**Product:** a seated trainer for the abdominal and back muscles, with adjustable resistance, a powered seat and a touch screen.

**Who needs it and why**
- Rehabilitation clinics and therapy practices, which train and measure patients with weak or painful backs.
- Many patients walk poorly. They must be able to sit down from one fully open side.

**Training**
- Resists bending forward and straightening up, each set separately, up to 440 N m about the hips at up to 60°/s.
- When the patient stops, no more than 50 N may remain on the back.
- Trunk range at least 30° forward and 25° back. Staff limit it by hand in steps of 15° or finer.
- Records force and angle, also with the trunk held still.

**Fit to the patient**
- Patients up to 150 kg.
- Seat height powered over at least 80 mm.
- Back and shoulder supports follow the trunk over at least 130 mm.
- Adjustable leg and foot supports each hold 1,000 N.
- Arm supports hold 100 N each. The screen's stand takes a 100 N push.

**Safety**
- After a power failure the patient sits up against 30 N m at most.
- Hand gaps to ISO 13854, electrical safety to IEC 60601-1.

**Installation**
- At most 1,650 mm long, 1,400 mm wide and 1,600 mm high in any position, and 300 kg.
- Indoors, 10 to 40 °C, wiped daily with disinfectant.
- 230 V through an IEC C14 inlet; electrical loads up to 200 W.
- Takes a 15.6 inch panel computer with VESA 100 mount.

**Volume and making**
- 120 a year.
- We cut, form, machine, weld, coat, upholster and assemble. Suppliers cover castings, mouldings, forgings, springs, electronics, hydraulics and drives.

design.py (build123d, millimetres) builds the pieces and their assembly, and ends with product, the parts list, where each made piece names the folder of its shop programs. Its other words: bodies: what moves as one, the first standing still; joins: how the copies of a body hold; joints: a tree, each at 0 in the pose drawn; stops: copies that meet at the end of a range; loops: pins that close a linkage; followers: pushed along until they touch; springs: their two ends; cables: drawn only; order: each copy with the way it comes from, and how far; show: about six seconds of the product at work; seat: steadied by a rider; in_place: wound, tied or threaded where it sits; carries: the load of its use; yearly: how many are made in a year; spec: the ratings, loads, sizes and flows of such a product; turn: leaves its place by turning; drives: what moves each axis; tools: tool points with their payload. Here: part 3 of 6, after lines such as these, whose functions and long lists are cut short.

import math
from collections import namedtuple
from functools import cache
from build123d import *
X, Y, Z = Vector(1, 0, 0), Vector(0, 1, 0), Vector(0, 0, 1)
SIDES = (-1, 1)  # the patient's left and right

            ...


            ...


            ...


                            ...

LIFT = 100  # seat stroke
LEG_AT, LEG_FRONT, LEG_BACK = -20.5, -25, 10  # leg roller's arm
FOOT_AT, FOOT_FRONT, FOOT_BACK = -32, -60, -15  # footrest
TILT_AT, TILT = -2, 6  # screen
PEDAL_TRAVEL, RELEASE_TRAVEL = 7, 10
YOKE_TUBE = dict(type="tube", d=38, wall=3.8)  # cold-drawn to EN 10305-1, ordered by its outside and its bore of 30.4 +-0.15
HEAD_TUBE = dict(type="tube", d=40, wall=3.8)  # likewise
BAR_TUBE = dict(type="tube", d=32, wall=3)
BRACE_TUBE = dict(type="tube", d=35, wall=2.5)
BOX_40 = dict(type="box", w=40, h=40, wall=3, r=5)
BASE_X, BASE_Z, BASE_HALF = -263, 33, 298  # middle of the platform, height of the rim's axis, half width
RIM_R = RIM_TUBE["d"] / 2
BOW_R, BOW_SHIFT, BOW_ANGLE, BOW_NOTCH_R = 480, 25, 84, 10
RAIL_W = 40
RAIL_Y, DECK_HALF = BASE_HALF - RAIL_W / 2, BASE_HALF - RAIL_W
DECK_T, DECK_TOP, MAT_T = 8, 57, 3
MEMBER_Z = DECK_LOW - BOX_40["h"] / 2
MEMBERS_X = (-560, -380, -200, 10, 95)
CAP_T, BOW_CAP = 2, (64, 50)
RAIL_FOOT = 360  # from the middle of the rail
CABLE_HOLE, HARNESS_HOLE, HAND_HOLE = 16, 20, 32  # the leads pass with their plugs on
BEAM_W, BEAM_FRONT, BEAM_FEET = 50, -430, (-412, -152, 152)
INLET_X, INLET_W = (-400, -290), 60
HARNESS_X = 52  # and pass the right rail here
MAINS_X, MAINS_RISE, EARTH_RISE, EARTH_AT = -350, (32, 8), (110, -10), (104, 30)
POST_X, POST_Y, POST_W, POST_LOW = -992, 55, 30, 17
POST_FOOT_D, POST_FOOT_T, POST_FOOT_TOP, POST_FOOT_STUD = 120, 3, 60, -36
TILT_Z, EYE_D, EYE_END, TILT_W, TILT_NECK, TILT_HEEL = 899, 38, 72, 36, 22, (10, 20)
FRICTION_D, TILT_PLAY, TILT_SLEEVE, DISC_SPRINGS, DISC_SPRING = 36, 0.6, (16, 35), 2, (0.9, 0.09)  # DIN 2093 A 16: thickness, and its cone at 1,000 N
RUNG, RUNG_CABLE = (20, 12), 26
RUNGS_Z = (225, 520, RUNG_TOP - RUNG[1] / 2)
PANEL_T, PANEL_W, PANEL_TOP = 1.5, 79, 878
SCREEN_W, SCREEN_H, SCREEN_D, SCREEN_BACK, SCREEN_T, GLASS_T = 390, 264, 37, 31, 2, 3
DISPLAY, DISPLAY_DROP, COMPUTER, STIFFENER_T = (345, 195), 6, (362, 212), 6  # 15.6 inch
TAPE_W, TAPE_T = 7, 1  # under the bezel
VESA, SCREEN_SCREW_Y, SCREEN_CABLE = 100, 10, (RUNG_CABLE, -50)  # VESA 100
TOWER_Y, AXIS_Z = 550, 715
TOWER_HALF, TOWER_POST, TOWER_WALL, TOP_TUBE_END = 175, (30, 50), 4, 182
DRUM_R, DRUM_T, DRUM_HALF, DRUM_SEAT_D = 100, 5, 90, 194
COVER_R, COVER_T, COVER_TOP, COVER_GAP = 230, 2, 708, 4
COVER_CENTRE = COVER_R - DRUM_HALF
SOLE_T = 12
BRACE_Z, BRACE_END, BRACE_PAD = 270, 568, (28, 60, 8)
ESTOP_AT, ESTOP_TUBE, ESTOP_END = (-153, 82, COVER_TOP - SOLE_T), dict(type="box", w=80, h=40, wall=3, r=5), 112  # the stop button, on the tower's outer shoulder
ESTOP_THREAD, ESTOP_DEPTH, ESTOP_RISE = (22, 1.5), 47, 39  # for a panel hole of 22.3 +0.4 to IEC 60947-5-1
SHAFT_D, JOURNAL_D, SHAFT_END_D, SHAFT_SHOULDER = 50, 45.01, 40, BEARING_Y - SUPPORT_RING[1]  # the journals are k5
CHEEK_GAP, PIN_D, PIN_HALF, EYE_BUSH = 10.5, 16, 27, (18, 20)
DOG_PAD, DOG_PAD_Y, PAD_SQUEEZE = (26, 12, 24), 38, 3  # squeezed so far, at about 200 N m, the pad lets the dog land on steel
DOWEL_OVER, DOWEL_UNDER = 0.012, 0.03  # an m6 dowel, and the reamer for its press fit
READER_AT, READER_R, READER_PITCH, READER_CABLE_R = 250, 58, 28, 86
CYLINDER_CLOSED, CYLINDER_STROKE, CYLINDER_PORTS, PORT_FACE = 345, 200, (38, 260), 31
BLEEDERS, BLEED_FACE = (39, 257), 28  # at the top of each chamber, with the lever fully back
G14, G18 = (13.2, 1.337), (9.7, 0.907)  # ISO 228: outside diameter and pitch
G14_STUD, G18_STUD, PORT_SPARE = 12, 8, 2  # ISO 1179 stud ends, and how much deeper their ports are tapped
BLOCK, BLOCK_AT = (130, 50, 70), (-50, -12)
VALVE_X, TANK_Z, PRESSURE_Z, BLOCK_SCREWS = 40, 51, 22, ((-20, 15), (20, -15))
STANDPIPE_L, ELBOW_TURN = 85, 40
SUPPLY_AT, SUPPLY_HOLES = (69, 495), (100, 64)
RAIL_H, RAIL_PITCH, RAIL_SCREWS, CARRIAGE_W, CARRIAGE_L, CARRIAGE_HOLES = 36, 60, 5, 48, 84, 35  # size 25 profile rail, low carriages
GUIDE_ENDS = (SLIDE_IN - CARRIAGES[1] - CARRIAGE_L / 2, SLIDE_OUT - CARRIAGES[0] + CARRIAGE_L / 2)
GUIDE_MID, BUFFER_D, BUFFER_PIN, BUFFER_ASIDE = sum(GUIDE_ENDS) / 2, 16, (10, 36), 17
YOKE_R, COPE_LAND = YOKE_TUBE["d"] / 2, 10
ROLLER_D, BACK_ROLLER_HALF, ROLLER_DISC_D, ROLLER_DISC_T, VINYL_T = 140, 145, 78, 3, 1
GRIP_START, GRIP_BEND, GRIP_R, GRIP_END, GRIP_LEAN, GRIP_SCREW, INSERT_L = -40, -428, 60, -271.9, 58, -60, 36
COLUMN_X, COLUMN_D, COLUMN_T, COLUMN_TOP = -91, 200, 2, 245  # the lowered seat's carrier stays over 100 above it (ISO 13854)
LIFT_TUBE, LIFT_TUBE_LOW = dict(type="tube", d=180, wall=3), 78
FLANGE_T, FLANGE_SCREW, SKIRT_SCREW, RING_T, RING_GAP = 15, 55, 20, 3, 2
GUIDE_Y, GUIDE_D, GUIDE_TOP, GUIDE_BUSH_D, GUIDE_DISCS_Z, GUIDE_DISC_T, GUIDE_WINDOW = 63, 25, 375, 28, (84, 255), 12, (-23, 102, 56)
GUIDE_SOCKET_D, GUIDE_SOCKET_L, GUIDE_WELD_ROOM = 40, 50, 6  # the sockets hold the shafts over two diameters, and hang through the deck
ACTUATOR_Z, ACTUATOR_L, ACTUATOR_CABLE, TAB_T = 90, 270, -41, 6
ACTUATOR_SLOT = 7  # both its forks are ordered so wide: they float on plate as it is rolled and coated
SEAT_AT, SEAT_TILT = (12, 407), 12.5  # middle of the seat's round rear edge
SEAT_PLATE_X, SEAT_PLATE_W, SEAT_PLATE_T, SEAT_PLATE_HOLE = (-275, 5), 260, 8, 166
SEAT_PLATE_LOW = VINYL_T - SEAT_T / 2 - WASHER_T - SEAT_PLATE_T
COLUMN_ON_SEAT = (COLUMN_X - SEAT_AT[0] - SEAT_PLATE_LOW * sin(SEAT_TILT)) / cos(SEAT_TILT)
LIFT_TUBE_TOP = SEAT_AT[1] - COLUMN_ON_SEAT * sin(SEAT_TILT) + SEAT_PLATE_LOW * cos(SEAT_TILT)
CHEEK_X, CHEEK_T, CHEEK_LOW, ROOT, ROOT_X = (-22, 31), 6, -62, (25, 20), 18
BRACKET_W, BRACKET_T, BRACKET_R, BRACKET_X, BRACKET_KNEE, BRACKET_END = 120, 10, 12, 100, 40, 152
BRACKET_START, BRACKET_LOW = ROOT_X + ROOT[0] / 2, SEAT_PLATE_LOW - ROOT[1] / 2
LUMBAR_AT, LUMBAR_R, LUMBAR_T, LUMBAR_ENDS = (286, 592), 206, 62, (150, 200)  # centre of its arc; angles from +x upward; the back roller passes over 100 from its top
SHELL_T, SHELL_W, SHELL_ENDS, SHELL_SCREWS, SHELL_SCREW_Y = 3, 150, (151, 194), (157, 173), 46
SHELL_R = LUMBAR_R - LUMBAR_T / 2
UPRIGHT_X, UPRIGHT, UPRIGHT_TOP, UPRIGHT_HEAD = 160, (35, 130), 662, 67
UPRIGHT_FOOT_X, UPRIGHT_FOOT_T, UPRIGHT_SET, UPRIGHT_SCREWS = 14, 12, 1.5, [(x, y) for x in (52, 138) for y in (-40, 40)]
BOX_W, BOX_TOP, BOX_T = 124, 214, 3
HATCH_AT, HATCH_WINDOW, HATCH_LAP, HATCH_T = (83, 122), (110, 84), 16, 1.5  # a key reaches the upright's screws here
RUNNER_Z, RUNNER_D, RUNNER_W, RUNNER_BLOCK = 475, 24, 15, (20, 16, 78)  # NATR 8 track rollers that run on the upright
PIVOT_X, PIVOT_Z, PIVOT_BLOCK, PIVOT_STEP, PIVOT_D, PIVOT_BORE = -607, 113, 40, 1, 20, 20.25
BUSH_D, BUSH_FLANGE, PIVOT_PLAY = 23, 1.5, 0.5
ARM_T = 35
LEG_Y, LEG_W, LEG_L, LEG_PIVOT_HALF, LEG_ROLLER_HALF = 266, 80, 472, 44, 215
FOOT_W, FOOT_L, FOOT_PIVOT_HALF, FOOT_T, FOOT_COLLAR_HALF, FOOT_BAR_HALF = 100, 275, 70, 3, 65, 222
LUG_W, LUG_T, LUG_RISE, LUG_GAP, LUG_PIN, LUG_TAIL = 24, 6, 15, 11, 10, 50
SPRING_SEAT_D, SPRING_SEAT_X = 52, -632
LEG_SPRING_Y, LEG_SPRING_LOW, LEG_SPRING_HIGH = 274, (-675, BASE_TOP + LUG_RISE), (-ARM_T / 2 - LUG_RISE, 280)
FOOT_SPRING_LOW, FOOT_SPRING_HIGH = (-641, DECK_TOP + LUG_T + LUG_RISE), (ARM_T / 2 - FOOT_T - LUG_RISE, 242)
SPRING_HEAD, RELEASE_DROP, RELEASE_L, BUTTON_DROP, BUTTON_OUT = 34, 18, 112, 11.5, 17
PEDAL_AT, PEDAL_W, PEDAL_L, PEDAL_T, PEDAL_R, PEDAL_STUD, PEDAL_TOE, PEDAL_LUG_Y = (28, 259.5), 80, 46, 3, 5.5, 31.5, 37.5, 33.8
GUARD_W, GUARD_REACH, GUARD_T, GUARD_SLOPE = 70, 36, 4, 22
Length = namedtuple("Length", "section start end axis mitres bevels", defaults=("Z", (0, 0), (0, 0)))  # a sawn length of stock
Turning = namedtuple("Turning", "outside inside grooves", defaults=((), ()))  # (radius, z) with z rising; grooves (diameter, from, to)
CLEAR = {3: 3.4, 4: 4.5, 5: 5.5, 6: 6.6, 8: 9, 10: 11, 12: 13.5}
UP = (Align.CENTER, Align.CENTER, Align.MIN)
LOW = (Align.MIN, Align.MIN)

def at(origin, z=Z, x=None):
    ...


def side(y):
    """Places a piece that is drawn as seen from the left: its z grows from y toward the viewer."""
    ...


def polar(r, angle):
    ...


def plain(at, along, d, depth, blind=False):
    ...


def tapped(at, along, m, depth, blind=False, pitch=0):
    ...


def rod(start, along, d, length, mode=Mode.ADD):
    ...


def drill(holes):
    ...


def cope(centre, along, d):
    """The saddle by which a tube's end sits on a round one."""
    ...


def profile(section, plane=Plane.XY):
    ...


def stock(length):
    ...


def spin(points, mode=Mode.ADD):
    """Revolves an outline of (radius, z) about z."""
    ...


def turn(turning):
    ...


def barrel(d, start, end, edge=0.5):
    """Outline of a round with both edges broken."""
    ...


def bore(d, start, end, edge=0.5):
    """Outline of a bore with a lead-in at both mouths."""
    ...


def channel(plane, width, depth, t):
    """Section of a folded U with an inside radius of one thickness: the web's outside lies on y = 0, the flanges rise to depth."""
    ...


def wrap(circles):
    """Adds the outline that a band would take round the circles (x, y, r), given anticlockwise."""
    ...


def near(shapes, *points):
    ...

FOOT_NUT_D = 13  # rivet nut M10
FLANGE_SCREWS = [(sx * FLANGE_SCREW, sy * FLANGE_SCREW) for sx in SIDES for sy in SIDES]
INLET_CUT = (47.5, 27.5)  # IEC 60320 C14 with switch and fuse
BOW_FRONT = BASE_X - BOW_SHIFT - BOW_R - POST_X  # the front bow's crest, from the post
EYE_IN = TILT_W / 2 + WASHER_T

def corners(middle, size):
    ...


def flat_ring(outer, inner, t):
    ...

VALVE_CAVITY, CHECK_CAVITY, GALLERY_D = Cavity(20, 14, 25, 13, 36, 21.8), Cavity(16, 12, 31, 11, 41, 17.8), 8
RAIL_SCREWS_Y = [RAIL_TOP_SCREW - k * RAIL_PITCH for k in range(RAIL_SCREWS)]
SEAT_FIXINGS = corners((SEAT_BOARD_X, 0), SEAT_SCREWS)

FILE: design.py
# ================================================================ seat carrier, drawn in the seat's tilt
def on_seat(x, z):
    """A point of the side view in the seat's tilted coordinates."""
    return Vector(x - SEAT_AT[0], z - SEAT_AT[1]).rotate(Axis.Z, SEAT_TILT)


ARC_CENTRE, BRACKET_ARC_R = on_seat(*LUMBAR_AT), SHELL_R + SHELL_T + BRACKET_T / 2
BRACKET_HOLES = [tapped(ARC_CENTRE + (*polar(SHELL_R + SHELL_T, a + SEAT_TILT), s * SHELL_SCREW_Y), polar(1, a + SEAT_TILT), 6, BRACKET_T) for a in SHELL_SCREWS for s in SIDES]
BRACKET_BAR = dict(type="rect", w=BRACKET_T, h=BRACKET_W)


def bracket_path():
    def on_arc(angle):
        return ARC_CENTRE + polar(BRACKET_ARC_R, angle)
    start, end = 180 + BRACKET_KNEE, BRACKET_END + SEAT_TILT
    knee = (BRACKET_X, on_arc(start).Y - (BRACKET_X - on_arc(start).X) / tan(BRACKET_KNEE))
    with BuildLine() as path:
        FilletPolyline((BRACKET_START, BRACKET_LOW), (BRACKET_X, BRACKET_LOW), knee, on_arc(start), radius=BRACKET_R + BRACKET_T / 2)
        ThreePointArc(on_arc(start), on_arc((start + end) / 2), on_arc(end))
    return path.wire()


def make_lumbar_bracket():
    with BuildPart() as bracket:
        sweep(profile(BRACKET_BAR, Plane((BRACKET_START, BRACKET_LOW, 0), x_dir=Y, z_dir=X)), bracket_path())
        drill(BRACKET_HOLES)
    return bracket.part


RUNNER_AT = on_seat(UPRIGHT_X - RUNNER_D / 2 - 0.1, RUNNER_Z)
RUNNER_BAR = Length(dict(type="rect", w=RUNNER_BLOCK[0], h=RUNNER_BLOCK[1]), -RUNNER_BLOCK[2] / 2, RUNNER_BLOCK[2] / 2)
RUNNER_BAR_X = BRACKET_X + BRACKET_T / 2 + RUNNER_BLOCK[0] / 2
RUNNER_HOLES = [tapped((RUNNER_AT.X - RUNNER_BAR_X, 0, s * RUNNER_BLOCK[2] / 2), -Z * s, 8, 16, blind=True) for s in SIDES]


def make_runner_block():
    with BuildPart() as block:
        stock(RUNNER_BAR)
        drill(RUNNER_HOLES)
    return block.part


ROOT_BAR = Length(dict(type="rect", w=ROOT[0], h=ROOT[1]), -BRACKET_W / 2, BRACKET_W / 2)
ROOT_HOLES = [tapped((0, 0, s * BRACKET_W / 2), -Z * s, 10, 20, blind=True) for s in SIDES]


def make_bracket_root():
    """Lies flat under the seat plate, so that it can't turn on its two screws."""
    with BuildPart() as root:
        stock(ROOT_BAR)
        drill(ROOT_HOLES)
    return root.part


def make_seat_cheek():
    """The pair is welded on with a bracket's root screwed between them."""
    with BuildPart() as cheek:
        with BuildSketch() as outline:
            with Locations((CHEEK_X[0], CHEEK_LOW)):
                Rectangle(CHEEK_X[1] - CHEEK_X[0], SEAT_PLATE_LOW - CHEEK_LOW, align=LOW)
            fillet(near(outline.vertices(), (CHEEK_X[1], CHEEK_LOW)), 9)
            with Locations((ROOT_X, BRACKET_LOW)):
                Circle(CLEAR[10] / 2, mode=Mode.SUBTRACT)
        extrude(amount=CHEEK_T)
    return cheek.part


def make_seat_plate():
    with BuildPart() as plate:
        with BuildSketch():
            with Locations((sum(SEAT_PLATE_X) / 2, 0)):
                RectangleRounded(SEAT_PLATE_X[1] - SEAT_PLATE_X[0], SEAT_PLATE_W, 15)
            Rectangle(CHEEK_X[1], BRACKET_W + 2 * CHEEK_T, align=(Align.MIN, Align.CENTER))
            with Locations((COLUMN_ON_SEAT, 0)):  # a hand reaches the actuator's pin and the upper bushes here
                Circle(SEAT_PLATE_HOLE / 2, mode=Mode.SUBTRACT)
            with Locations(*SEAT_FIXINGS):
                Circle(CLEAR[8] / 2, mode=Mode.SUBTRACT)
        extrude(amount=SEAT_PLATE_T)
    return plate.part


# ================================================================ column
LIFT_R = LIFT_TUBE["d"] / 2
LIFT_BORE_R = LIFT_R - LIFT_TUBE["wall"]
LIFTING_TUBE = Length(LIFT_TUBE, LIFT_TUBE_LOW, LIFT_TUBE_TOP, mitres=(0, -SEAT_TILT))


def seated(length, seat_d, seat_top):
    """A tube with a seat bored in its lower end."""
    r, inner = length.section["d"] / 2, length.section["d"] / 2 - length.section["wall"]
    return Turning([(r, length.start), (r, length.end)],
                   [(seat_d / 2 + 0.5, length.start), (seat_d / 2, length.start + 0.5), (seat_d / 2, seat_top), (inner, seat_top), (inner, length.end)])

def bore_seat(turning):
    spin([(0, turning.inside[0][1]), *turning.inside[:3], (0, turning.inside[2][1])], Mode.SUBTRACT)


FLANGE_SEAT_D = 197


def make_lifting_tube():
    with BuildPart() as tube:
        stock(LIFTING_TUBE)
    return tube.part


ACTUATOR_PIN = 10


def make_lift_bridge():
    with BuildPart() as bridge:
        with BuildSketch():
            half = leg(LIFT_BORE_R, TAB_T / 2)
            Polygon((-half, -25), (-30, -25), (-16, -10), (16, -10), (30, -25), (half, -25), (half, 10), (0, 28), (-half, 28), align=None)
            Circle(ACTUATOR_PIN / 2 + 0.1, mode=Mode.SUBTRACT)
        extrude(amount=TAB_T)
    return bridge.part


FLANGE_TOP = DECK_TOP + FLANGE_T


def make_actuator_tab():
    with BuildPart() as tab:
        with BuildSketch():
            Circle(11)
            Rectangle(22, ACTUATOR_Z - FLANGE_TOP, align=(Align.CENTER, Align.MAX))
            Circle(ACTUATOR_PIN / 2 + 0.1, mode=Mode.SUBTRACT)
        extrude(amount=TAB_T)
    return tab.part


def make_guide_disc():
    """Both are welded into the lifting tube, and then their bush seats are bored in line."""
    with BuildPart() as disc:
        with BuildSketch():
            Circle(LIFT_BORE_R - 0.15)
            with Locations((GUIDE_WINDOW[0], 0)):
                SlotOverall(*GUIDE_WINDOW[1:], mode=Mode.SUBTRACT)
            with GridLocations(0, 2 * GUIDE_Y, 1, 2):
                Circle(GUIDE_BUSH_D / 2, mode=Mode.SUBTRACT)
        extrude(amount=GUIDE_DISC_T)
    return disc.part


UNDER_CHROME = 0.06  # plated pins are ground this much under size
FLANGE_R, GUIDE_SEAT_D = FLANGE_SEAT_D / 2 - 0.3, GUIDE_D - UNDER_CHROME - 0.04  # the shafts are pressed in
FLANGE_HOLES = [*[plain((*p, FLANGE_T), -Z, CLEAR[8], FLANGE_T) for p in FLANGE_SCREWS],
                *[tapped((*polar(FLANGE_R, s * SKIRT_SCREW), FLANGE_T / 2), polar(-1, s * SKIRT_SCREW), 5, 12, blind=True) for s in SIDES]]


def make_column_flange():
    with BuildPart() as flange:
        with BuildSketch():
            Circle(FLANGE_R)
            with Locations((ACTUATOR_CABLE, 0)):
                Circle(CABLE_HOLE / 2, mode=Mode.SUBTRACT)
            with GridLocations(0, 2 * GUIDE_Y, 1, 2):
                Circle(GUIDE_SOCKET_D / 2 + 0.2, mode=Mode.SUBTRACT)
        extrude(amount=FLANGE_T)
        drill(FLANGE_HOLES)
    return flange.part


GUIDE_SOCKET_TOP = FLANGE_TOP + GUIDE_WELD_ROOM
GUIDE_LOW = GUIDE_SOCKET_TOP - GUIDE_SOCKET_L
GUIDE_SOCKET = Turning(barrel(GUIDE_SOCKET_D, GUIDE_LOW, GUIDE_SOCKET_TOP), [(GUIDE_SEAT_D / 2, GUIDE_LOW), *bore(GUIDE_SEAT_D, GUIDE_LOW, GUIDE_SOCKET_TOP)[2:]])


def make_guide_socket():
    """Both are welded into the flange, with a fillet of 4 above and below, and then bored in one setting."""
    with BuildPart() as socket:
        turn(GUIDE_SOCKET)
    return socket.part


GUIDE_SHAFT = Turning(barrel(GUIDE_D - UNDER_CHROME, GUIDE_LOW, GUIDE_TOP, 1))


def make_guide_shaft():
    with BuildPart() as shaft:
        turn(GUIDE_SHAFT)
    return shaft.part


COLUMN_COVER = Length(dict(type="tube", d=COLUMN_D, wall=COLUMN_T), DECK_TOP, COLUMN_TOP)
COLUMN_COVER_SEAT = seated(COLUMN_COVER, FLANGE_SEAT_D, FLANGE_TOP + 1)
COLUMN_COVER_HOLES = [plain((*polar(COLUMN_D / 2, s * SKIRT_SCREW), DECK_TOP + FLANGE_T / 2), polar(-1, s * SKIRT_SCREW), CLEAR[5], COLUMN_T) for s in SIDES]


def make_column_cover():
    with BuildPart() as cover:
        stock(COLUMN_COVER)
        bore_seat(COLUMN_COVER_SEAT)
        drill(COLUMN_COVER_HOLES)
    return cover.part


def make_column_ring():
    """Closes the gap round the lifting tube to fingers."""
    with BuildPart() as ring:
        with BuildSketch():
            Circle(COLUMN_D / 2 - COLUMN_T - 0.15)
            Circle(LIFT_R + RING_GAP, mode=Mode.SUBTRACT)
        extrude(amount=RING_T)
    return ring.part


# ================================================================ rear upright
HEAD_R = HEAD_TUBE["d"] / 2
REAR_UPRIGHT = Length(dict(type="box", w=UPRIGHT[0], h=UPRIGHT[1], wall=4, r=6), DECK_TOP, UPRIGHT_TOP - 10)
UPRIGHT_HEAD_TUBE = Length(HEAD_TUBE, -UPRIGHT_HEAD, UPRIGHT_HEAD, "Y")


def make_rear_upright():
    with BuildPart() as upright:
        stock(REAR_UPRIGHT)
        cope((0, 0, UPRIGHT_TOP), Y, 2 * HEAD_R)
    return upright.part


def make_upright_head():
    with BuildPart() as head:
        stock(UPRIGHT_HEAD_TUBE)
    return head.part


def make_upright_foot():
    with BuildPart() as foot:
        with BuildSketch():
            with Locations((UPRIGHT_FOOT_X, 0)):
                Rectangle(UPRIGHT_X - UPRIGHT_FOOT_X, BOX_W - 2 * BOX_T, align=(Align.MIN, Align.CENTER))
            with Locations(*UPRIGHT_SCREWS):  # the upright is pushed up to the seat's runners
                SlotCenterToCenter(2 * UPRIGHT_SET, CLEAR[10], mode=Mode.SUBTRACT)
        extrude(amount=UPRIGHT_FOOT_T)
    return foot.part


BOX_FRONT, BOX_SEAM = COLUMN_X + leg(COLUMN_D / 2 + UPRIGHT_SET, BOX_W / 2 - 2 * BOX_T), BOX_TOP - 30


def make_low_box():
    """Top and left side. The right side ends at a seam, which gives the brake's punch room."""
    with BuildPart() as box:
        extrude(channel(Plane((BOX_FRONT, 0, BOX_TOP), x_dir=-Y, z_dir=X), BOX_W, BOX_TOP - DECK_TOP, BOX_T), amount=UPRIGHT_X - BOX_FRONT, dir=X)
        cope((COLUMN_X, 0, BOX_TOP), Z, COLUMN_D + 2 * UPRIGHT_SET)
        with Locations((0, BOX_W / 2, 0)):
            Box(3 * UPRIGHT_X, 4 * BOX_T, BOX_SEAM, align=UP, mode=Mode.SUBTRACT)
    return box.part


HATCH_SCREWS = [(HATCH_AT[0], HATCH_AT[1] + s * (HATCH_WINDOW[1] + HATCH_LAP) / 2) for s in SIDES]
BOX_SIDE_HOLES = [tapped((*p, 0), Z, 4, BOX_T) for p in HATCH_SCREWS]


def make_low_box_side():
    with BuildPart() as wall:
        with BuildSketch():
            with Locations((BOX_FRONT, DECK_TOP)):
                Rectangle(UPRIGHT_X - BOX_FRONT, BOX_SEAM - DECK_TOP, align=LOW)
            with Locations(HATCH_AT):
                RectangleRounded(*HATCH_WINDOW, 12, mode=Mode.SUBTRACT)
        extrude(amount=BOX_T)
        drill(BOX_SIDE_HOLES)
    return wall.part


def make_box_hatch():
    with BuildPart() as hatch:
        with BuildSketch():
            with Locations(HATCH_AT):
                RectangleRounded(*[size + 2 * HATCH_LAP for size in HATCH_WINDOW], 12)
            with Locations(*HATCH_SCREWS):
                Circle(CLEAR[4] / 2, mode=Mode.SUBTRACT)
        extrude(amount=HATCH_T)
    return hatch.part


BRACE_R, BRACE_NUT_T = BRACE_TUBE["d"] / 2, 1.5
BRACE_X = TOWER_HALF + BRACE_NUT_T + BRACE_R
CROSS_TUBE = Length(BRACE_TUBE, UPRIGHT[1] / 2 + BRACE_PAD[2], BRACE_END, "Y")
CROSS_TUBE_HOLES = [plain((BRACE_R, TOWER_Y, 0), -X, CLEAR[8], 2 * BRACE_R)]


def make_cross_tube():
    with BuildPart() as tube:
        stock(CROSS_TUBE)
        drill(CROSS_TUBE_HOLES)
    return tube.part


BRACE_PLUG_R = BRACE_R - BRACE_TUBE["wall"] - 0.15
BRACE_PLUG = Turning([*barrel(2 * BRACE_PLUG_R, -INSERT_L, 0, 1)[:2], (BRACE_PLUG_R, 0), (BRACE_R, 0), (BRACE_R, 2), (BRACE_R - 1, 3)])
BRACE_PLUG_HOLES = [plain((BRACE_PLUG_R, 0, TOWER_Y - BRACE_END), -X, CLEAR[8], 2 * BRACE_PLUG_R)]


def make_cross_tube_plug():
    """Solid, so that the brace's bolt can't crush the tube."""
    with BuildPart() as plug:
        turn(BRACE_PLUG)
        drill(BRACE_PLUG_HOLES)
    return plug.part


def make_cross_tube_cap():
    """Closes the tube, and leads its load into the whole flat of the upright's side."""
    with BuildPart() as cap:
        with BuildSketch() as outline:
            Circle(BRACE_R)
            Rectangle(*BRACE_PAD[:2], align=(Align.MAX, Align.CENTER))
            fillet(outline.vertices().filter_by(lambda corner: abs(corner.Y) > BRACE_R + 1), 5)
        extrude(amount=BRACE_PAD[2])
    return cap.part


# ================================================================ leg roller and footrest: z up their arms, x toward the patient
BLOCK_H = PIVOT_Z - DECK_TOP
PIVOT_BLOCK_HOLES = [*[plain((0, 0, z), Z * s, PIVOT_BORE, PIVOT_BLOCK / 2)._replace(sink=PIVOT_BORE + 1.75) for s, z in zip(SIDES, (PIVOT_BLOCK, 0))],
                     tapped((-PIVOT_BLOCK / 2, 0, PIVOT_BLOCK / 2), X, 6, 11)]


def make_pivot_block():
    """All four are welded on while a setting bar runs through them. A set screw takes up the pin's play."""
    with BuildPart() as block:
        with BuildSketch():
            Circle(PIVOT_BLOCK / 2)
        extrude(amount=PIVOT_BLOCK)
        with BuildSketch(Plane.XY.offset(PIVOT_STEP)):  # the round head stands proud of its square post
            Rectangle(PIVOT_BLOCK, BLOCK_H, align=(Align.CENTER, Align.MAX))
        extrude(amount=PIVOT_BLOCK - 2 * PIVOT_STEP)
        drill(PIVOT_BLOCK_HOLES)
    return block.part


def pivot_pin(half):
    reach = half + BUSH_FLANGE + PIVOT_PLAY + PIVOT_BLOCK
    return Turning(barrel(PIVOT_D - UNDER_CHROME, -reach, reach, 1))


def pivot_tube(half):
    return Turning(barrel(2 * HEAD_R, -half, half), bore(BUSH_D, -half, half))


LEG_PIN, FOOT_PIN = pivot_pin(LEG_PIVOT_HALF), pivot_pin(FOOT_PIVOT_HALF)
LEG_PIVOT_TUBE, FOOT_PIVOT_TUBE = pivot_tube(LEG_PIVOT_HALF), pivot_tube(FOOT_PIVOT_HALF)


def turned(turning):
    with BuildPart() as part:
        turn(turning)
    return part.part


def make_leg_pin():
    return turned(LEG_PIN)


def make_footrest_pin():
    return turned(FOOT_PIN)


def make_leg_pivot_tube():
    return turned(LEG_PIVOT_TUBE)


def make_footrest_pivot_tube():
    return turned(FOOT_PIVOT_TUBE)


LEG_ARM = Length(dict(type="box", w=ARM_T, h=LEG_W, wall=3, r=5), 10, LEG_L - 8)
LEG_ARM_HOLES = [plain((-ARM_T / 2, 0, 60), X, 5, 3)]  # vent


def make_leg_arm():
    with BuildPart() as arm:
        stock(LEG_ARM)
        cope((0, 0, 0), Y, 2 * HEAD_R)
        cope((0, 0, LEG_L), Y, 2 * YOKE_R)
        drill(LEG_ARM_HOLES)
    return arm.part


LEG_AXLE = Length(YOKE_TUBE, -LEG_ROLLER_HALF, LEG_Y + LEG_W / 2 + 3, "Y")


def make_leg_axle():
    with BuildPart() as axle:
        stock(LEG_AXLE)
    return axle.part


YOKE_BORE = YOKE_TUBE["d"] - 2 * YOKE_TUBE["wall"]
LEG_ROLLER_CAP = Turning([(YOKE_BORE / 2 - 1.5, -25), (YOKE_BORE / 2 - 0.2, -22), (YOKE_BORE / 2 - 0.2, 0), (ROLLER_DISC_D / 2, 0), (ROLLER_DISC_D / 2, 2), (ROLLER_DISC_D / 2 - 2, 4)])


def make_leg_roller_cap():
    return turned(LEG_ROLLER_CAP)


def make_spring_lug():
    with BuildPart() as lug:
        with BuildSketch():
            Circle(LUG_W / 2)
            Rectangle(LUG_W, LUG_RISE, align=(Align.CENTER, Align.MAX))
            Circle(LUG_PIN / 2 + 0.1, mode=Mode.SUBTRACT)
        extrude(amount=LUG_T)
    return lug.part


def make_arm_lug():
    """Its tail spreads the gas spring's push along the arm's thin wall."""
    with BuildPart() as lug:
        with BuildSketch():
            wrap([(0, 0, LUG_W / 2), (LUG_TAIL - 3, 3 - LUG_RISE, 3)])
            with Locations((-LUG_W / 2, -LUG_RISE)):
                Rectangle(LUG_W / 2, LUG_RISE, align=LOW)
                Rectangle(LUG_W / 2 + LUG_TAIL, 3, align=LOW)
            Circle(LUG_PIN / 2 + 0.1, mode=Mode.SUBTRACT)
        extrude(amount=LUG_T)
    return lug.part


def make_footrest_lug():
    """Reaches to the collar, so that the gas spring holds the foot bar and not the arm's thin web."""
    collar = (FOOT_SPRING_HIGH[1] - FOOT_L, FOOT_SPRING_HIGH[0])
    with BuildPart() as lug:
        with BuildSketch():
            Circle(LUG_W / 2)
            with Locations((0, -LUG_RISE)):
                Rectangle(LUG_W / 2, LUG_RISE, align=LOW)
                Rectangle(-collar[0], LUG_RISE + LUG_W / 2, align=(Align.MAX, Align.MIN))
            with Locations(collar):
                Circle(HEAD_R, mode=Mode.SUBTRACT)
            Circle(LUG_PIN / 2 + 0.1, mode=Mode.SUBTRACT)
        extrude(amount=LUG_T)
    return lug.part


def make_spring_seat():
    return flat_ring(SPRING_SEAT_D, 0, LUG_T)


def make_footrest_arm():
    """A channel, open to the front for its gas spring."""
    bend = 2 * FOOT_T
    web_end, notch = leg(HEAD_R, ARM_T / 2 - FOOT_T), leg(HEAD_R, ARM_T / 2 - bend)
    with BuildPart() as arm:
        extrude(channel(Plane((ARM_T / 2, 0, 0), x_dir=Y, z_dir=Z), FOOT_W, ARM_T, FOOT_T), amount=FOOT_L, dir=Z)
        for z in (0, FOOT_L):
            cope((0, 0, z), Y, 2 * HEAD_R)
            with Locations((ARM_T / 2, 0, z)):
                Box(2 * bend, FOOT_W, 2 * web_end, mode=Mode.SUBTRACT)
                with GridLocations(0, FOOT_W, 1, 2):  # the bends end square
                    Box(2 * bend, 2 * bend, 2 * notch, mode=Mode.SUBTRACT)
        drill([plain((ARM_T / 2, 0, PEDAL_AT[1] - PEDAL_STUD), -X, 8, FOOT_T)])
    return arm.part


FOOT_COLLAR = Length(HEAD_TUBE, -FOOT_COLLAR_HALF, FOOT_COLLAR_HALF, "Y")
FOOT_BAR = Length(BAR_TUBE, 4 - FOOT_BAR_HALF, FOOT_BAR_HALF - 4, "Y")


def make_foot_bar_collar():
    with BuildPart() as collar:
        stock(FOOT_COLLAR)
    return collar.part


def make_foot_bar():
    with BuildPart() as bar:
        stock(FOOT_BAR)
    return bar.part


def make_pedal_guard():
    """Runs on from the top of the collar, and keeps a foot on the bar off the pedal."""
    root = leg(HEAD_R, HEAD_R - GUARD_T)
    with BuildPart() as guard:
        with BuildSketch() as outline:
            with Locations((root, 0)):
                Rectangle(GUARD_REACH - root, GUARD_W, align=(Align.MIN, Align.CENTER))
            fillet(outline.vertices().group_by(Axis.X)[-1], 4)
        extrude(amount=GUARD_T)
    return guard.part


PEDAL_GAP, PEDAL_PIN = PEDAL_AT[0] - ARM_T / 2, 5
PEDAL_LUG_HOLES = [plain((0, 0, LUG_T), -Z, PEDAL_PIN + 0.1, LUG_T)]
PEDAL_HOLES = [*[plain((0, s * PEDAL_W / 2, 0), -Y * s, PEDAL_PIN + 0.2, PEDAL_T) for s in SIDES], plain((PEDAL_R + PEDAL_T, 0, -PEDAL_STUD), -X, 7, PEDAL_T)]  # rivet nut M5


def make_pedal_lug():
    """Its square corner holds the pedal at rest."""
    with BuildPart() as lug:
        with BuildSketch() as outline:
            with Locations((-PEDAL_GAP, -PEDAL_R)):
                Rectangle(PEDAL_GAP + PEDAL_R, 2 * PEDAL_R, align=LOW)
            fillet(near(outline.vertices(), (PEDAL_R, -PEDAL_R)), PEDAL_R)
        extrude(amount=LUG_T)
        drill(PEDAL_LUG_HOLES)
    return lug.part


def make_pedal():
    tread = PEDAL_R + PEDAL_T
    toe = (PEDAL_TOE * sin(PEDAL_TRAVEL) - PEDAL_GAP) / cos(PEDAL_TRAVEL)  # meets the arm when the pedal is down
    with BuildPart() as pedal:
        extrude(channel(Plane((tread, 0, 0), x_dir=Y, z_dir=Z), PEDAL_W, 2 * tread, PEDAL_T), amount=PEDAL_L, both=True)
        with BuildSketch(Plane.XZ):
            Polygon((tread, PEDAL_R), (toe, PEDAL_R), (toe, -PEDAL_TOE), (0, -PEDAL_L), (tread, -PEDAL_L), align=None)
        extrude(amount=PEDAL_W, both=True, mode=Mode.INTERSECT)
        drill(PEDAL_HOLES)
    return pedal.part


PEDAL_SPRING = dict(wire=0.8, outer=12, active_coils=5, free_length=24, fitted_length=PEDAL_GAP + PEDAL_R)


def make_pedal_spring():
    return flat_ring(PEDAL_SPRING["outer"], PEDAL_SPRING["outer"] - 2 * PEDAL_SPRING["wire"], PEDAL_SPRING["fitted_length"])


# ================================================================ bought parts
def spun(points):
    with BuildPart() as part:
        spin(points)
    return part.part


def steps(*lengths):
    """Outline for spin of rounds (diameter, from, to) that follow each other along z."""
    return [(0, lengths[0][1]), *[(d / 2, z) for d, start, end in lengths for z in (start, end)], (0, lengths[-1][2])]


def hexagon(across_flats, start, end, mode=Mode.ADD):
    with BuildSketch(Plane.XY.offset(start)) as section:
        RegularPolygon(across_flats / 2, 6, major_radius=False)
    extrude(section.sketch, amount=end - start, mode=mode)


def sleeve(outer, inner, start, end):
    return spun([(inner / 2, start), (outer / 2, start), (outer / 2, end), (inner / 2, end)])


CAP_HEAD = {3: (5.5, 2.5), 4: (7, 3), 5: (8.5, 4), 6: (10, 5), 8: (13, 6), 10: (16, 8)}  # ISO 4762: diameter and key
BUTTON_HEAD = {3: (5.7, 2), 4: (7.6, 2.5), 5: (9.5, 3), 6: (10.5, 4), 8: (14, 5)}  # ISO 7380


@cache
def screw(name):
    standard, size = name.split(" M")
    m, length = (int(n) for n in size.split("x"))
    tip = [(0, -length), (0.4 * m, -length), (m / 2, 0.1 * m - length)]
    if standard == "ISO4762":
        (d, key), top = CAP_HEAD[m], m
        head = [(m / 2, 0), (d / 2, 0), (d / 2, 0.9 * m), (d / 2 - 0.1 * m, top)]
    elif standard == "ISO7380":
        (d, key), top = BUTTON_HEAD[m], 0.55 * m
        head = [(m / 2, 0), (d / 2, 0), (d / 2, 0.15 * top), (0.44 * d, 0.5 * top), (0.34 * d, 0.8 * top), (0.23 * d, top)]
    elif standard == "ISO10642":
        head, key, top = [(m / 2, -0.62 * m), (1.12 * m, 0)], 0.62 * m, 0
    else:
        head, key, top = [(m / 2, 0)], m / 2, 0
    with BuildPart() as part:
        spin([*tip, *head, (0, top)])
        hexagon(key, top - 0.4 * m, top, Mode.SUBTRACT)
    return part.part


PIN_CIRCLIP = (15.2, 1, 3.7, 2.2, 1.7, 3.4, 2.9)  # DIN 471 16 x 1


def circlip(groove, t, lug, band, hole, wide, gap):
    inner, across = groove / 2, (gap + wide) / 2
    with BuildPart() as ring:
        with BuildSketch() as flat:
            with Locations((0, 0.2 * band)):
                Circle(inner + 0.8 * band)
            with Locations(*[(s * across, -0.6 * inner) for s in SIDES]):
                Rectangle(wide, inner + lug, align=(Align.CENTER, Align.MAX))
            Circle(inner + lug, mode=Mode.INTERSECT)
            Circle(inner, mode=Mode.SUBTRACT)
            Rectangle(gap, inner + 2 * lug, align=(Align.CENTER, Align.MAX), mode=Mode.SUBTRACT)
            fillet(flat.vertices(), 0.15 * band)
            with Locations(*[(s * across, -leg(inner + lug - hole, across)) for s in SIDES]):
                Circle(hole / 2, mode=Mode.SUBTRACT)
        extrude(amount=t)
    return ring.part


def e_clip(groove, outer, t):
    with BuildPart() as clip:
        spin([(groove / 2, 0), (outer / 2, 0), (outer / 2, t), (groove / 2, t)])
        Box(outer, groove / 4, 3 * t, align=(Align.MIN, Align.CENTER, Align.CENTER), mode=Mode.SUBTRACT)
    return clip.part


CLIP = {5: (4, 9, 0.7), 10: (8, 16, 1)}  # DIN 6799 for each pin: groove, outside, thickness


def clevis_pin(d, grip):
    groove, _, t = CLIP[d]
    return spun(steps((d - 0.05, -grip - t - 2.5, -grip - t - 0.05), (groove, -grip - t - 0.05, -grip), (d - 0.05, -grip, 0), (1.6 * d, 0, 0.3 * d)))


def disc_spring(t, cone):
    return spun([(4.1, cone), (8, 0), (8, t), (4.1, t + cone)])


def parallel_key(key):
    with BuildPart() as part:
        with BuildSketch():
            SlotOverall(key.length, key.width)
        extrude(amount=key.height)
    return part.part


def dog_buffer():
    with BuildPart() as pad:
        Box(DOG_PAD[1], DOG_PAD[2], DOG_PAD[0])
    return pad.part


BUSH_OVER = 0.08  # a bush over its seat, before it is pressed in; its bore closes by as much
MOULDED_PLAY, LINED_PLAY = 0.17, 0.08  # what is then left over the shaft's nominal size


def flanged_bush(d, seat, length, flange):
    inner, outer = (d + BUSH_OVER + MOULDED_PLAY) / 2, (seat + BUSH_OVER) / 2
    return spun([(inner, -length), (outer, -length), (outer, 0), (flange / 2, 0), (flange / 2, BUSH_FLANGE), (inner, BUSH_FLANGE)])


def lined_bush(d, seat, length, share=1):
    return sleeve(seat + share * BUSH_OVER, d + share * (BUSH_OVER + LINED_PLAY), 0, length)


def dowel(d, length):
    return spun([(0, 0), *barrel(d + DOWEL_OVER, 0, length, 1), (0, length)])


def bearing_rings(d, outer, width, race):
    seal, inset, ball = (outer + race) / 4 + (outer - race) / 12, width / 14, 0.3 * (outer - d)
    row = Pos(0, 0, width / 2)
    with BuildPart() as inner_ring:
        spin([(d / 2, 0), (race / 2, 0), (race / 2, width), (d / 2, width)])
        with Locations(row):
            Torus((d + outer) / 4, ball / 2 + 0.03, mode=Mode.SUBTRACT)
    with BuildPart() as outer_ring:
        spin([(race / 2 + 0.03, inset), (seal, inset), (seal, 0), (outer / 2, 0), (outer / 2, width), (seal, width), (seal, width - inset), (race / 2 + 0.03, width - inset)])
        with Locations(row):
            Torus((d + outer) / 4, ball / 2)
    return inner_ring.part, outer_ring.part


STRETCHED = 0.975  # a soft sleeve's bore, as a share of what it grips


def grommet(hole, grip):
    r = hole / 2
    return spun([(0.75 * r, -grip - 1.5), (r, -grip - 1.5), (r + 0.8, -grip), (r, -grip), (r, 0), (r + 2, 0), (r + 2, 1.5), (0.75 * r, 1.5)])


GLAND_THREAD = 15  # through the sole and the floor beam's wall


def cable_gland(m):
    flats = {12: 15, 20: 24}[m]
    with BuildPart() as gland:
        spin([(0, -GLAND_THREAD), (m / 2, -GLAND_THREAD), (m / 2, 5.5), (flats / 2 - 0.1, 5.5), (flats / 2 - 0.1, 17), (m / 2, 22), (0, 22)])
        hexagon(flats, 0, 3.5)
        hexagon(flats, 5.5, 16)
        rod((0, 0, 22), -Z, 6.5, 22 + GLAND_THREAD, Mode.SUBTRACT)
        rod((0, 0, 5.5), -Z, m - 5, 5.5 + GLAND_THREAD, Mode.SUBTRACT)
    return gland.part


def tube_plug(tube, head_d=None, head=3):
    inner, outer = tube["d"] / 2 - tube["wall"] + 0.045, (head_d or tube["d"]) / 2
    return spun([(inner - 2, -12), (inner - 1, -12), (inner, -10), (inner, 0), (outer, 0), (outer, head - 1), (outer - 1, head), (0, head), (0, 0), (inner - 2, 0)])


FOOT_NUT, BRACE_NUT, PEDAL_NUT = (10, FOOT_NUT_D, 19, 2, 20), (8, 11, 15, BRACE_NUT_T, 17), (5, 7, 10, 1, 11)  # thread, hole, head, its height, length


def rivet_nut(m, hole, head, t, length):
    return spun([(m / 2, -length), (hole / 2, -length), (hole / 2, 0), (head / 2, 0), (head / 2, t), (m / 2 + 0.3, t), (m / 2 + 0.3, -length / 2), (m / 2, -length / 2)])


def levelling_foot():
    """A flat spanner reaches its hexagon under the frame."""
    with BuildPart() as foot:
        spin([(0, 0), (17.5, 0), (17.5, 1), (15, 2), (5, 2), (5, 34), (4, 35), (0, 35)])
        hexagon(24, 2, 5.5)
        hexagon(5, 31, 35, Mode.SUBTRACT)
    return foot.part


def tee_nut():
    return spun([(4, -11), (5, -11), (5, 0), (11, 0), (11, 1.5), (4, 1.5)])


def plunger_body(m, pin, travel, thread, collar, flats, head):
    top = thread + collar
    with BuildPart() as body:
        spin(steps((m, 0, thread), (m + 2, thread, top + 1)))
        hexagon(flats, top, top + head)
        spin(steps((pin + 0.06, 0, 2), (pin + 2, 2, 4 + travel), (pin + 0.06, 4 + travel, top + head)), Mode.SUBTRACT)
    return body.part


def plunger_pin(m, pin, travel, thread, collar, flats, head):
    low = thread + collar + head
    with BuildPart() as plunger:
        spin([(0, -travel), (pin / 2 - 0.5, -travel), *steps((pin, 0.5 - travel, 2), (pin + 1.8, 2, 4), (pin, 4, low))[1:]])
        if collar:
            spin([(0, low), (7, low), (7, low + 11), (19, low + 15), (20, low + 18), (19, low + 21), (0, low + 22)])
        else:
            rod((0, 0, low), Z, 11, 5)
            with Locations((0, 0, low + 12)):
                Sphere(10)
    return plunger.part


def eye(z, d, hole, width, neck, neck_w):
    """An eye for a pin along y, with a neck that runs neck along z."""
    with BuildSketch(Plane.XZ) as outline:
        with Locations((0, z)):
            Circle(d / 2)
            with Locations((0, neck / 2)):
                Rectangle(neck_w, abs(neck))
            Circle(hole / 2, mode=Mode.SUBTRACT)
    extrude(outline.sketch, amount=width / 2, both=True)


BLEED_THREAD = 8


def bleed_screw():
    with BuildPart() as bleeder:
        spin(steps((6, -BLEED_THREAD, 2), (4, 2, 11), (5.5, 11, 14)))
        hexagon(8, 2, 7)
    return bleeder.part


def cylinder_barrel():
    with BuildPart() as barrel_:
        turn(Turning(barrel(42, 20, 313, 2)))
        eye(0, 32, *EYE_BUSH, 21, 25.6)
        for z in CYLINDER_PORTS:
            rod((0, 0, z), -X, 21, PORT_FACE)
            rod((-PORT_FACE, 0, z), X, G14[0], G14_STUD + PORT_SPARE, Mode.SUBTRACT)
            rod((-PORT_FACE, 0, z), X, 6, 20, Mode.SUBTRACT)
        for z in BLEEDERS:
            rod((0, 0, z), Y, 12, BLEED_FACE)
            rod((0, BLEED_FACE, z), -Y, 6, BLEED_THREAD, Mode.SUBTRACT)
            rod((0, BLEED_FACE, z), -Y, 2, BLEED_FACE, Mode.SUBTRACT)
        spin(steps((32, 34, 260), (20.1, 260, 313)), Mode.SUBTRACT)
    return barrel_.part


def cylinder_rod():
    with BuildPart() as piston:
        spin(steps((31.9, 34 - CYLINDER_CLOSED, 60 - CYLINDER_CLOSED), (20, 60 - CYLINDER_CLOSED, -18)))
        eye(0, 32, *EYE_BUSH, -20, 25.6)
    return piston.part


ELBOW_RISE, ELBOW_REACH = 13, 42


def hose_elbow():
    """With the swivel nut and the ferrule of its hose, which leaves along x."""
    with BuildPart() as elbow:
        spin(steps((G14[0], -G14_STUD, 0), (18, 0, ELBOW_RISE + 8)))
        rod((0, 0, ELBOW_RISE), X, 16, ELBOW_REACH)
        rod((0, 0, -G14_STUD), Z, 6, G14_STUD + ELBOW_RISE + 3, Mode.SUBTRACT)
        rod((0, 0, ELBOW_RISE), X, 6, ELBOW_REACH, Mode.SUBTRACT)
    return elbow.part


COIL, TRANSDUCER_L = (37, 12, 62), 42


def pressure_valve():
    """The coil is held on its tube by a cap nut."""
    m, thread, chamber, nose, depth, _ = VALVE_CAVITY
    with BuildPart() as valve:
        spin(steps((nose - 0.05, -depth, 1 - chamber), (nose + 2, 1 - chamber, -thread), (m, -thread, 0), (19, 0, COIL[1]), COIL, (22, COIL[2], COIL[2] + 12)))
        hexagon(27, 0, 10)
        rod((0, 0, -depth), Z, 6, depth + TANK_Z - BLOCK[2] + 3, Mode.SUBTRACT)  # without current it is open from nose to side
        rod((-m, 0, TANK_Z - BLOCK[2]), X, 6, 2 * m, Mode.SUBTRACT)
    return valve.part


def check_valve():
    m, thread, _, nose, depth, _ = CHECK_CAVITY
    with BuildPart() as valve:
        spin(steps((nose - 0.05, -depth, -thread), (m, -thread, 0)))
        hexagon(22, 0, 6)
    return valve.part


def screw_plug():
    with BuildPart() as plug:
        spin(steps((G18[0], -G18_STUD, 0), (14, 0, 4)))
        hexagon(5, 0, 4, Mode.SUBTRACT)
    return plug.part


def fill_coupling():
    """With its cap on."""
    with BuildPart() as coupling:
        spin(steps((G18[0], -G18_STUD, 0), (14, 0, 14), (19, 14, 36)))
        hexagon(17, 0, 8)
    return coupling.part


def transducer():
    with BuildPart() as sensor:
        spin(steps((G14[0], -G14_STUD, 0), (19, 0, TRANSDUCER_L - 8), (12, TRANSDUCER_L - 8, TRANSDUCER_L)))
        hexagon(22, 0, 8)
    return sensor.part


STANDPIPE_PORT = STANDPIPE_L - G14_STUD - PORT_SPARE


def standpipe():
    with BuildPart() as pipe:
        spin(steps((G14[0], -G14_STUD, 0), (17, 0, STANDPIPE_L)))
        hexagon(19, STANDPIPE_L - 15, STANDPIPE_L)
        spin(steps((7, -G14_STUD, STANDPIPE_PORT), (G14[0], STANDPIPE_PORT, STANDPIPE_L)), Mode.SUBTRACT)
    return pipe.part


def accumulator():
    with BuildPart() as vessel:
        rod((0, 0, 12), Z, 74, 84)
        fillet(vessel.edges().filter_by(GeomType.CIRCLE), 28)
        spin(steps((G14[0], -G14_STUD, 0), (24, 0, 104)))
        spin(steps((7, -G14_STUD, 30), (56, 30, 78)), Mode.SUBTRACT)
    return vessel.part


ENCODER_HUB_R, ENCODER_SET_Z, READER_T, READER_SEAT = 28, 14, 10, 7


def encoder_ring():
    with BuildPart() as ring:
        spin([(SHAFT_END_D / 2, 0), (40.75, 0), (40.75, READER_T), (ENCODER_HUB_R, READER_T), (ENCODER_HUB_R, 18), (SHAFT_END_D / 2, 18)])
        for way in (X, Y):
            rod((0, 0, ENCODER_SET_Z), way, 4, ENCODER_HUB_R, Mode.SUBTRACT)
    return ring.part


def encoder_reader():
    with BuildPart() as reader:
        with Locations((READER_R - 17, 0)):
            Box(25, 35, READER_T, align=(Align.MIN, Align.CENTER, Align.MIN))
        for s in SIDES:
            rod((READER_R, s * READER_PITCH / 2, 0), Z, CLEAR[3], READER_T, Mode.SUBTRACT)
            rod((READER_R, s * READER_PITCH / 2, READER_SEAT), Z, 5.8, READER_T, Mode.SUBTRACT)
    return reader.part


SUPPLY, SUPPLY_STEP = (86, 130, 43), 17


def power_supply():
    """Its terminals lie at -y."""
    with BuildPart() as supply:
        Box(*SUPPLY, align=UP)
        with Locations((0, -SUPPLY[1] / 2, SUPPLY[2])):
            Box(SUPPLY[0] - 10, 2 * SUPPLY_STEP, SUPPLY[2], mode=Mode.SUBTRACT)
        with BuildSketch(Plane.XY.offset(SUPPLY[2])):
            with GridLocations(12, 0, 7, 1):
                Rectangle(4, 80)
        extrude(amount=-1, mode=Mode.SUBTRACT)
        for x, y in corners((0, 0), SUPPLY_HOLES[::-1]):
            rod((x, y, 0), Z, 3, 4, Mode.SUBTRACT)
    return supply.part


TERMINAL_L, TERMINAL_T = 16, 2


def ring_terminal():
    with BuildPart() as terminal_:
        with BuildSketch():
            Circle(5)
            Rectangle(TERMINAL_L, 4, align=(Align.MIN, Align.CENTER))
            Circle(2.65, mode=Mode.SUBTRACT)
        extrude(amount=TERMINAL_T)
        rod((TERMINAL_L / 2, 0, 2.3), X, 4.4, TERMINAL_L / 2)
    return terminal_.part


INLET_DEPTH = 24


def mains_inlet():
    with BuildPart() as inlet:
        with BuildSketch():
            RectangleRounded(INLET_CUT[0] + 4, INLET_CUT[1] + 3.5, 2)
        extrude(amount=3)
        with BuildSketch():
            RectangleRounded(INLET_CUT[0] - 0.1, INLET_CUT[1] - 0.1, 2)
        extrude(amount=-INLET_DEPTH)
        with BuildSketch(Plane.XZ):  # its two catches
            for s in SIDES:
                Polygon(*[(s * (INLET_CUT[0] / 2 + out), z) for out, z in ((-1, -CAP_T), (0.5, -CAP_T), (-1, -12))][::-s], align=None)
        extrude(amount=4, both=True)
        with Locations((-13.5, 0, 3)):
            Box(16.5, 24.5, 32, mode=Mode.SUBTRACT)
        with Locations((-11.5, 0, -13), (-15.5, 7, -13), (-15.5, -7, -13)):
            Box(4, 2, 13, align=UP)
        with Locations((14, 0, 3)):
            Box(12, 18, 6)
    return inlet.part


def stop_button():
    with BuildPart() as button:
        spin(steps((ESTOP_THREAD[0] - 2, -ESTOP_DEPTH, -13), (ESTOP_THREAD[0], -13, 0), (29.5, 0, 11), (18, 11, 20), (40, 20, ESTOP_RISE)))
        fillet(button.edges().filter_by(GeomType.CIRCLE).sort_by(Axis.Z)[-1], 9)
    return button.part


def box_plug(tube, head=3):
    w, h, r = tube["w"], tube["h"], tube["r"]
    with BuildPart() as plug:
        with BuildSketch():
            RectangleRounded(w, h, r)
        extrude(amount=head)
        chamfer(plug.edges().group_by(Axis.Z)[-1], 1)
        extrude(profile(dict(w=w - 2 * tube["wall"] + 0.09, h=h - 2 * tube["wall"] + 0.09, wall=2, r=r - tube["wall"] + 0.5)), amount=-12)
    return plug.part


def panel_computer():
    low = SCREEN_T + STIFFENER_T
    with BuildPart() as computer:
        with Locations((0, -DISPLAY_DROP, low)):
            Box(*COMPUTER, SCREEN_D - TAPE_T - low, align=UP)
            Box(*DISPLAY, SCREEN_D + GLASS_T - low, align=UP)
        for x, y in corners((0, 0), (VESA, VESA)):
            rod((x, y, low), Z, 4, 10, Mode.SUBTRACT)
    return computer.part


CARD_READER = (60, 22, 8)


def card_reader():
    with BuildPart() as reader:
        Box(*CARD_READER, align=UP)
    return reader.part

RAIL_SECTION = [(-11.5, 0), (11.5, 0), (11.5, 9), (8, 12.5), (11.5, 16), (11.5, 22), (-11.5, 22), (-11.5, 16), (-8, 12.5), (-11.5, 9)]
RAIL_THREADS = [(0, y - GUIDE_MID, 0) for y in RAIL_SCREWS_Y]
CARRIAGE_THREADS = [(*p, RAIL_H) for p in corners((0, 0), (CARRIAGE_HOLES, CARRIAGE_HOLES))]


def profile_rail():
    with BuildPart() as guide:
        with BuildSketch(Plane.XZ):
            Polygon(*RAIL_SECTION, align=None)
        extrude(amount=(GUIDE_ENDS[1] - GUIDE_ENDS[0]) / 2 - 0.5, both=True)
        for p in RAIL_THREADS:
            rod(p, Z, 6, 12, Mode.SUBTRACT)
    return guide.part


def carriage():
    with BuildPart() as block:
        with BuildSketch(Plane.XZ):
            with Locations((0, RAIL_H)):
                Rectangle(CARRIAGE_W, RAIL_H - 5.5, align=(Align.CENTER, Align.MAX))
            with BuildSketch(mode=Mode.SUBTRACT):
                Polygon(*RAIL_SECTION, align=None)
                offset(amount=0.04, kind=Kind.INTERSECTION)
        extrude(amount=CARRIAGE_L / 2, both=True)
        for p in CARRIAGE_THREADS:
            rod(p, -Z, 6, 9, Mode.SUBTRACT)
    return block.part


ACTUATOR_MOTOR, ACTUATOR_GEARBOX, ACTUATOR_NUT = 46, (18, 63), (80, 100)


def actuator_housing():
    low, top = ACTUATOR_GEARBOX
    with BuildPart() as housing:
        with BuildSketch(Plane.XY.offset(low)):
            with Locations((-ACTUATOR_MOTOR / 2, 0)):
                SlotCenterToCenter(ACTUATOR_MOTOR, ACTUATOR_MOTOR + 6)
        extrude(amount=top - low)
        rod((-ACTUATOR_MOTOR, 0, top), Z, 42, 92)
        rod((ACTUATOR_CABLE, 0, low), -Z, 10, 8)
        rod((0, 0, top), Z, 38, ACTUATOR_L - 22 - top)
        eye(0, 28, ACTUATOR_PIN + 0.2, 28, low, 28)
        Box(40, ACTUATOR_SLOT, 28, mode=Mode.SUBTRACT)
        spin(steps((32, ACTUATOR_NUT[0], ACTUATOR_NUT[1] + LIFT), (25.2, ACTUATOR_NUT[1] + LIFT, ACTUATOR_L)), Mode.SUBTRACT)
    return housing.part


def actuator_rod():
    with BuildPart() as piston:
        spin(steps((31.8, *ACTUATOR_NUT), (25, ACTUATOR_NUT[1], ACTUATOR_L - 18), (28, ACTUATOR_L - 18, ACTUATOR_L + 12.5)))
        rod((0, -20, ACTUATOR_L), Y, ACTUATOR_PIN + 0.2, 40, Mode.SUBTRACT)
        with Locations((0, 0, ACTUATOR_L + 2)):
            Box(40, ACTUATOR_SLOT, 25, mode=Mode.SUBTRACT)
    return piston.part


def on_arm(point, angle):
    """A point of the leg arm or the footrest in the side view."""
    return Vector(PIVOT_X, PIVOT_Z) + Vector(point).rotate(Axis.Z, -angle)


def spring_lengths(low, high, *angles):
    return [(on_arm(high, angle) - Vector(low)).length for angle in angles]


LEG_SPRING = spring_lengths(LEG_SPRING_LOW, LEG_SPRING_HIGH, LEG_FRONT, LEG_AT, LEG_BACK)  # shortest, as drawn, longest
FOOT_SPRING = spring_lengths(FOOT_SPRING_LOW, FOOT_SPRING_HIGH, FOOT_FRONT, FOOT_AT, FOOT_BACK)
SPRING_TUBE, SPRING_PISTON, SPRING_EYE, BUTTON_TRAVEL, RELEASE_PIVOT = (14, 164), (60, 72), 10, 3, -4


def locking_tube(lengths):
    end = SPRING_PISTON[1] + lengths[2] - lengths[0]
    with BuildPart() as tube:
        turn(Turning(barrel(28, *SPRING_TUBE, 2)))
        eye(0, 20, LUG_PIN + 0.1, SPRING_EYE, SPRING_TUBE[0], 12)
        spin(steps((25, SPRING_PISTON[0], end), (10.1, end, SPRING_TUBE[1])), Mode.SUBTRACT)
    return tube.part


def locking_rod(lengths):
    low, high = (z - lengths[0] for z in SPRING_PISTON)
    spin(steps((24.9, low, high), (10, high, -SPRING_HEAD)))
    eye(0, 20, LUG_PIN + 0.1, SPRING_EYE, -SPRING_HEAD, 16)


def leg_spring_rod():
    with BuildPart() as piston:
        locking_rod(LEG_SPRING)
        with Locations(Pos(0, RELEASE_PIVOT, -RELEASE_DROP)):  # the lever's window and pivot
            for angle in (0, -RELEASE_TRAVEL):
                with Locations(Rot(angle, 0, 0)):
                    Box(6.2, 40, 6, mode=Mode.SUBTRACT)
        rod((-8, RELEASE_PIVOT, -RELEASE_DROP), X, 3.1, 16, Mode.SUBTRACT)
    return piston.part


def leg_release():
    with BuildPart() as lever:
        with Locations((0, -3, 0)):
            Box(6, 43, 6, align=(Align.CENTER, Align.MIN, Align.CENTER))
        rod((0, 40, 0), Y, 10, RELEASE_L - 40)
        rod((-8, 0, 0), X, 3, 16)
    return lever.part


def foot_spring_rod():
    with BuildPart() as piston:
        locking_rod(FOOT_SPRING)
        rod((1 - BUTTON_TRAVEL, 0, -BUTTON_DROP), X, 6.2, BUTTON_TRAVEL + 4, Mode.SUBTRACT)
        rod((0, 0, -BUTTON_DROP), X, 4.1, 9, Mode.SUBTRACT)
    return piston.part


def foot_spring_button():
    return spun(steps((6, 1, 5), (4, 5, BUTTON_OUT)))


def foot_sleeve():
    length, r = FOOT_BAR_HALF - FOOT_COLLAR_HALF, BAR_TUBE["d"] / 2 * STRETCHED
    return spun([(r, 0), (HEAD_R - 1, 0), (HEAD_R - 1, length - 2), (HEAD_R - 3, length), (0, length), (0, length - 4), (r, length - 4)])


# ================================================================ where the pieces stand
def heads(frame, holes, clamp=0):
    """The places of the screws that go into these holes, through clamp of other material."""
    return [frame * at(hole.at - hole.along * clamp, -hole.along) for hole in holes]


def point(frame, x=0, y=0, z=0):
    return [round(n, 3) for n in (frame * Pos(x, y, z)).position]


def way(frame, direction=Z):
    return [round(n, 6) for n in (frame * Pos(direction)).position - frame.position]


def aim(low, y, high):
    """The frame of a cylinder or gas spring between two points of the side view."""
    return Pos(low[0], y, low[1]) * Rot(0, math.degrees(math.atan2(high.X - low[0], high.Y - low[1])), 0)


def fork(frame, gap, t):
    return [frame * side(-gap / 2), frame * side(gap / 2 + t)]


def outward(frame, half):
    return [frame * at(Y * s * half, Y * s, X) for s in SIDES]


HERE, BASE, POST = Location(), Pos(BASE_X, 0, BASE_Z), Pos(POST_X, 0, 0)
FOOTING, TOWER = Pos(0, TOWER_Y, 0), Pos(0, TOWER_Y, AXIS_Z)
BOW_END = BOW_SHIFT + (leg(BOW_R - RIM_R, BASE_HALF) + leg(BOW_R + RIM_R, BASE_HALF)) / 2
BOW_CAPS = [place for s in SIDES for place in outward(BASE * Pos(s * BOW_END, 0, 0), BASE_HALF)]
FEET = [*[(BASE_X + sx * RAIL_FOOT, sy * RAIL_Y) for sx in SIDES for sy in SIDES], *[(x, TOWER_Y) for x in BEAM_FEET], (POST_X + POST_FOOT_STUD, 0)]
INLET_Y = TOWER_Y + (BEAM_W + INLET_W) / 2
INLET = at((INLET_X[1] + CAP_T, INLET_Y, BASE_Z), X, Y)
PANEL_SCREWS = [POST * at((s * (RUNG[0] / 2 + PANEL_T), 0, z), X * s) for s in SIDES for z in RUNGS_Z]
HINGE, OUTRIGGER_AT = POST * Pos(0, 0, TILT_Z), POST * Pos(0, 0, BASE_Z)
SCREEN, SPRING_PACK = HINGE * Rot(0, TILT_AT, 0), HINGE * at(Y * (EYE_IN + TILT_SLEEVE[1]), Y)
HOUSING = SCREEN * at((SCREEN_BACK, 0, 0), X, Y)
GROMMETS = {  # hole, wall, places
    "Inlet grommet": (CABLE_HOLE, 5, [at((MAINS_X, TOWER_Y + BEAM_W / 2 + 2, BASE_Z), Y)]),
    "Frame grommet": (HARNESS_HOLE, 3, [*outward(Pos(HARNESS_X, RAIL_Y, BASE_Z), RAIL_W / 2),
                                        *[at((x + s * BOX_40["h"] / 2, 0, MEMBER_Z), X * s) for x in MEMBERS_X if x < HARNESS_X for s in SIDES]]),
    "Deck grommet": (CABLE_HOLE, DECK_T + FLANGE_T, [Pos(COLUMN_X + ACTUATOR_CABLE, 0, FLANGE_TOP)]),
    "Bow grommet": (CABLE_HOLE, 2 * RIM_R, [POST * at((BOW_FRONT + RIM_R, 0, BASE_Z), X)]),
    "Lid grommet": (CABLE_HOLE, POST_FOOT_T, [POST * Pos(0, RUNG_CABLE, POST_FOOT_TOP)]),
    "Rung grommet": (CABLE_HOLE, RUNG[1], [POST * Pos(0, RUNG_CABLE, z + RUNG[1] / 2) for z in RUNGS_Z[:-1]]),
    "Panel grommet": (CABLE_HOLE, PANEL_T, [POST * at((RUNG[0] / 2 + PANEL_T, RUNG_CABLE, TILT_Z + SCREEN_CABLE[1]), X)]),
    "Screen grommet": (CABLE_HOLE, SCREEN_T, [HOUSING * at((*SCREEN_CABLE, 0), -Z)]),
}
READER_Y = (COMPUTER[1] / 2 - DISPLAY_DROP + SCREEN_H / 2 - SCREEN_T) / 2

RIBS = [FOOTING * Pos(0, 0, COVER_TOP - SOLE_T / 2) * turned_ * Pos(0, 0, -SOLE_T / 2) for turned_ in (HERE, Rot(0, 180, 0), Rot(180, 0, 0), Rot(0, 0, 180))]  # outer, inner
COVERS = [FOOTING * Pos(0, -s * COVER_CENTRE, 0) * Rot(0, 0, s * 90) for s in SIDES]
ESTOP, ESTOP_HOLDER_AT = FOOTING * Pos(ESTOP_AT), FOOTING * Pos(ESTOP_AT[0], 0, ESTOP_AT[2] - ESTOP_TUBE["w"] / 2)
PLATES = [TOWER * side(-DRUM_HALF), TOWER * at(Y * DRUM_HALF, Y, X)]
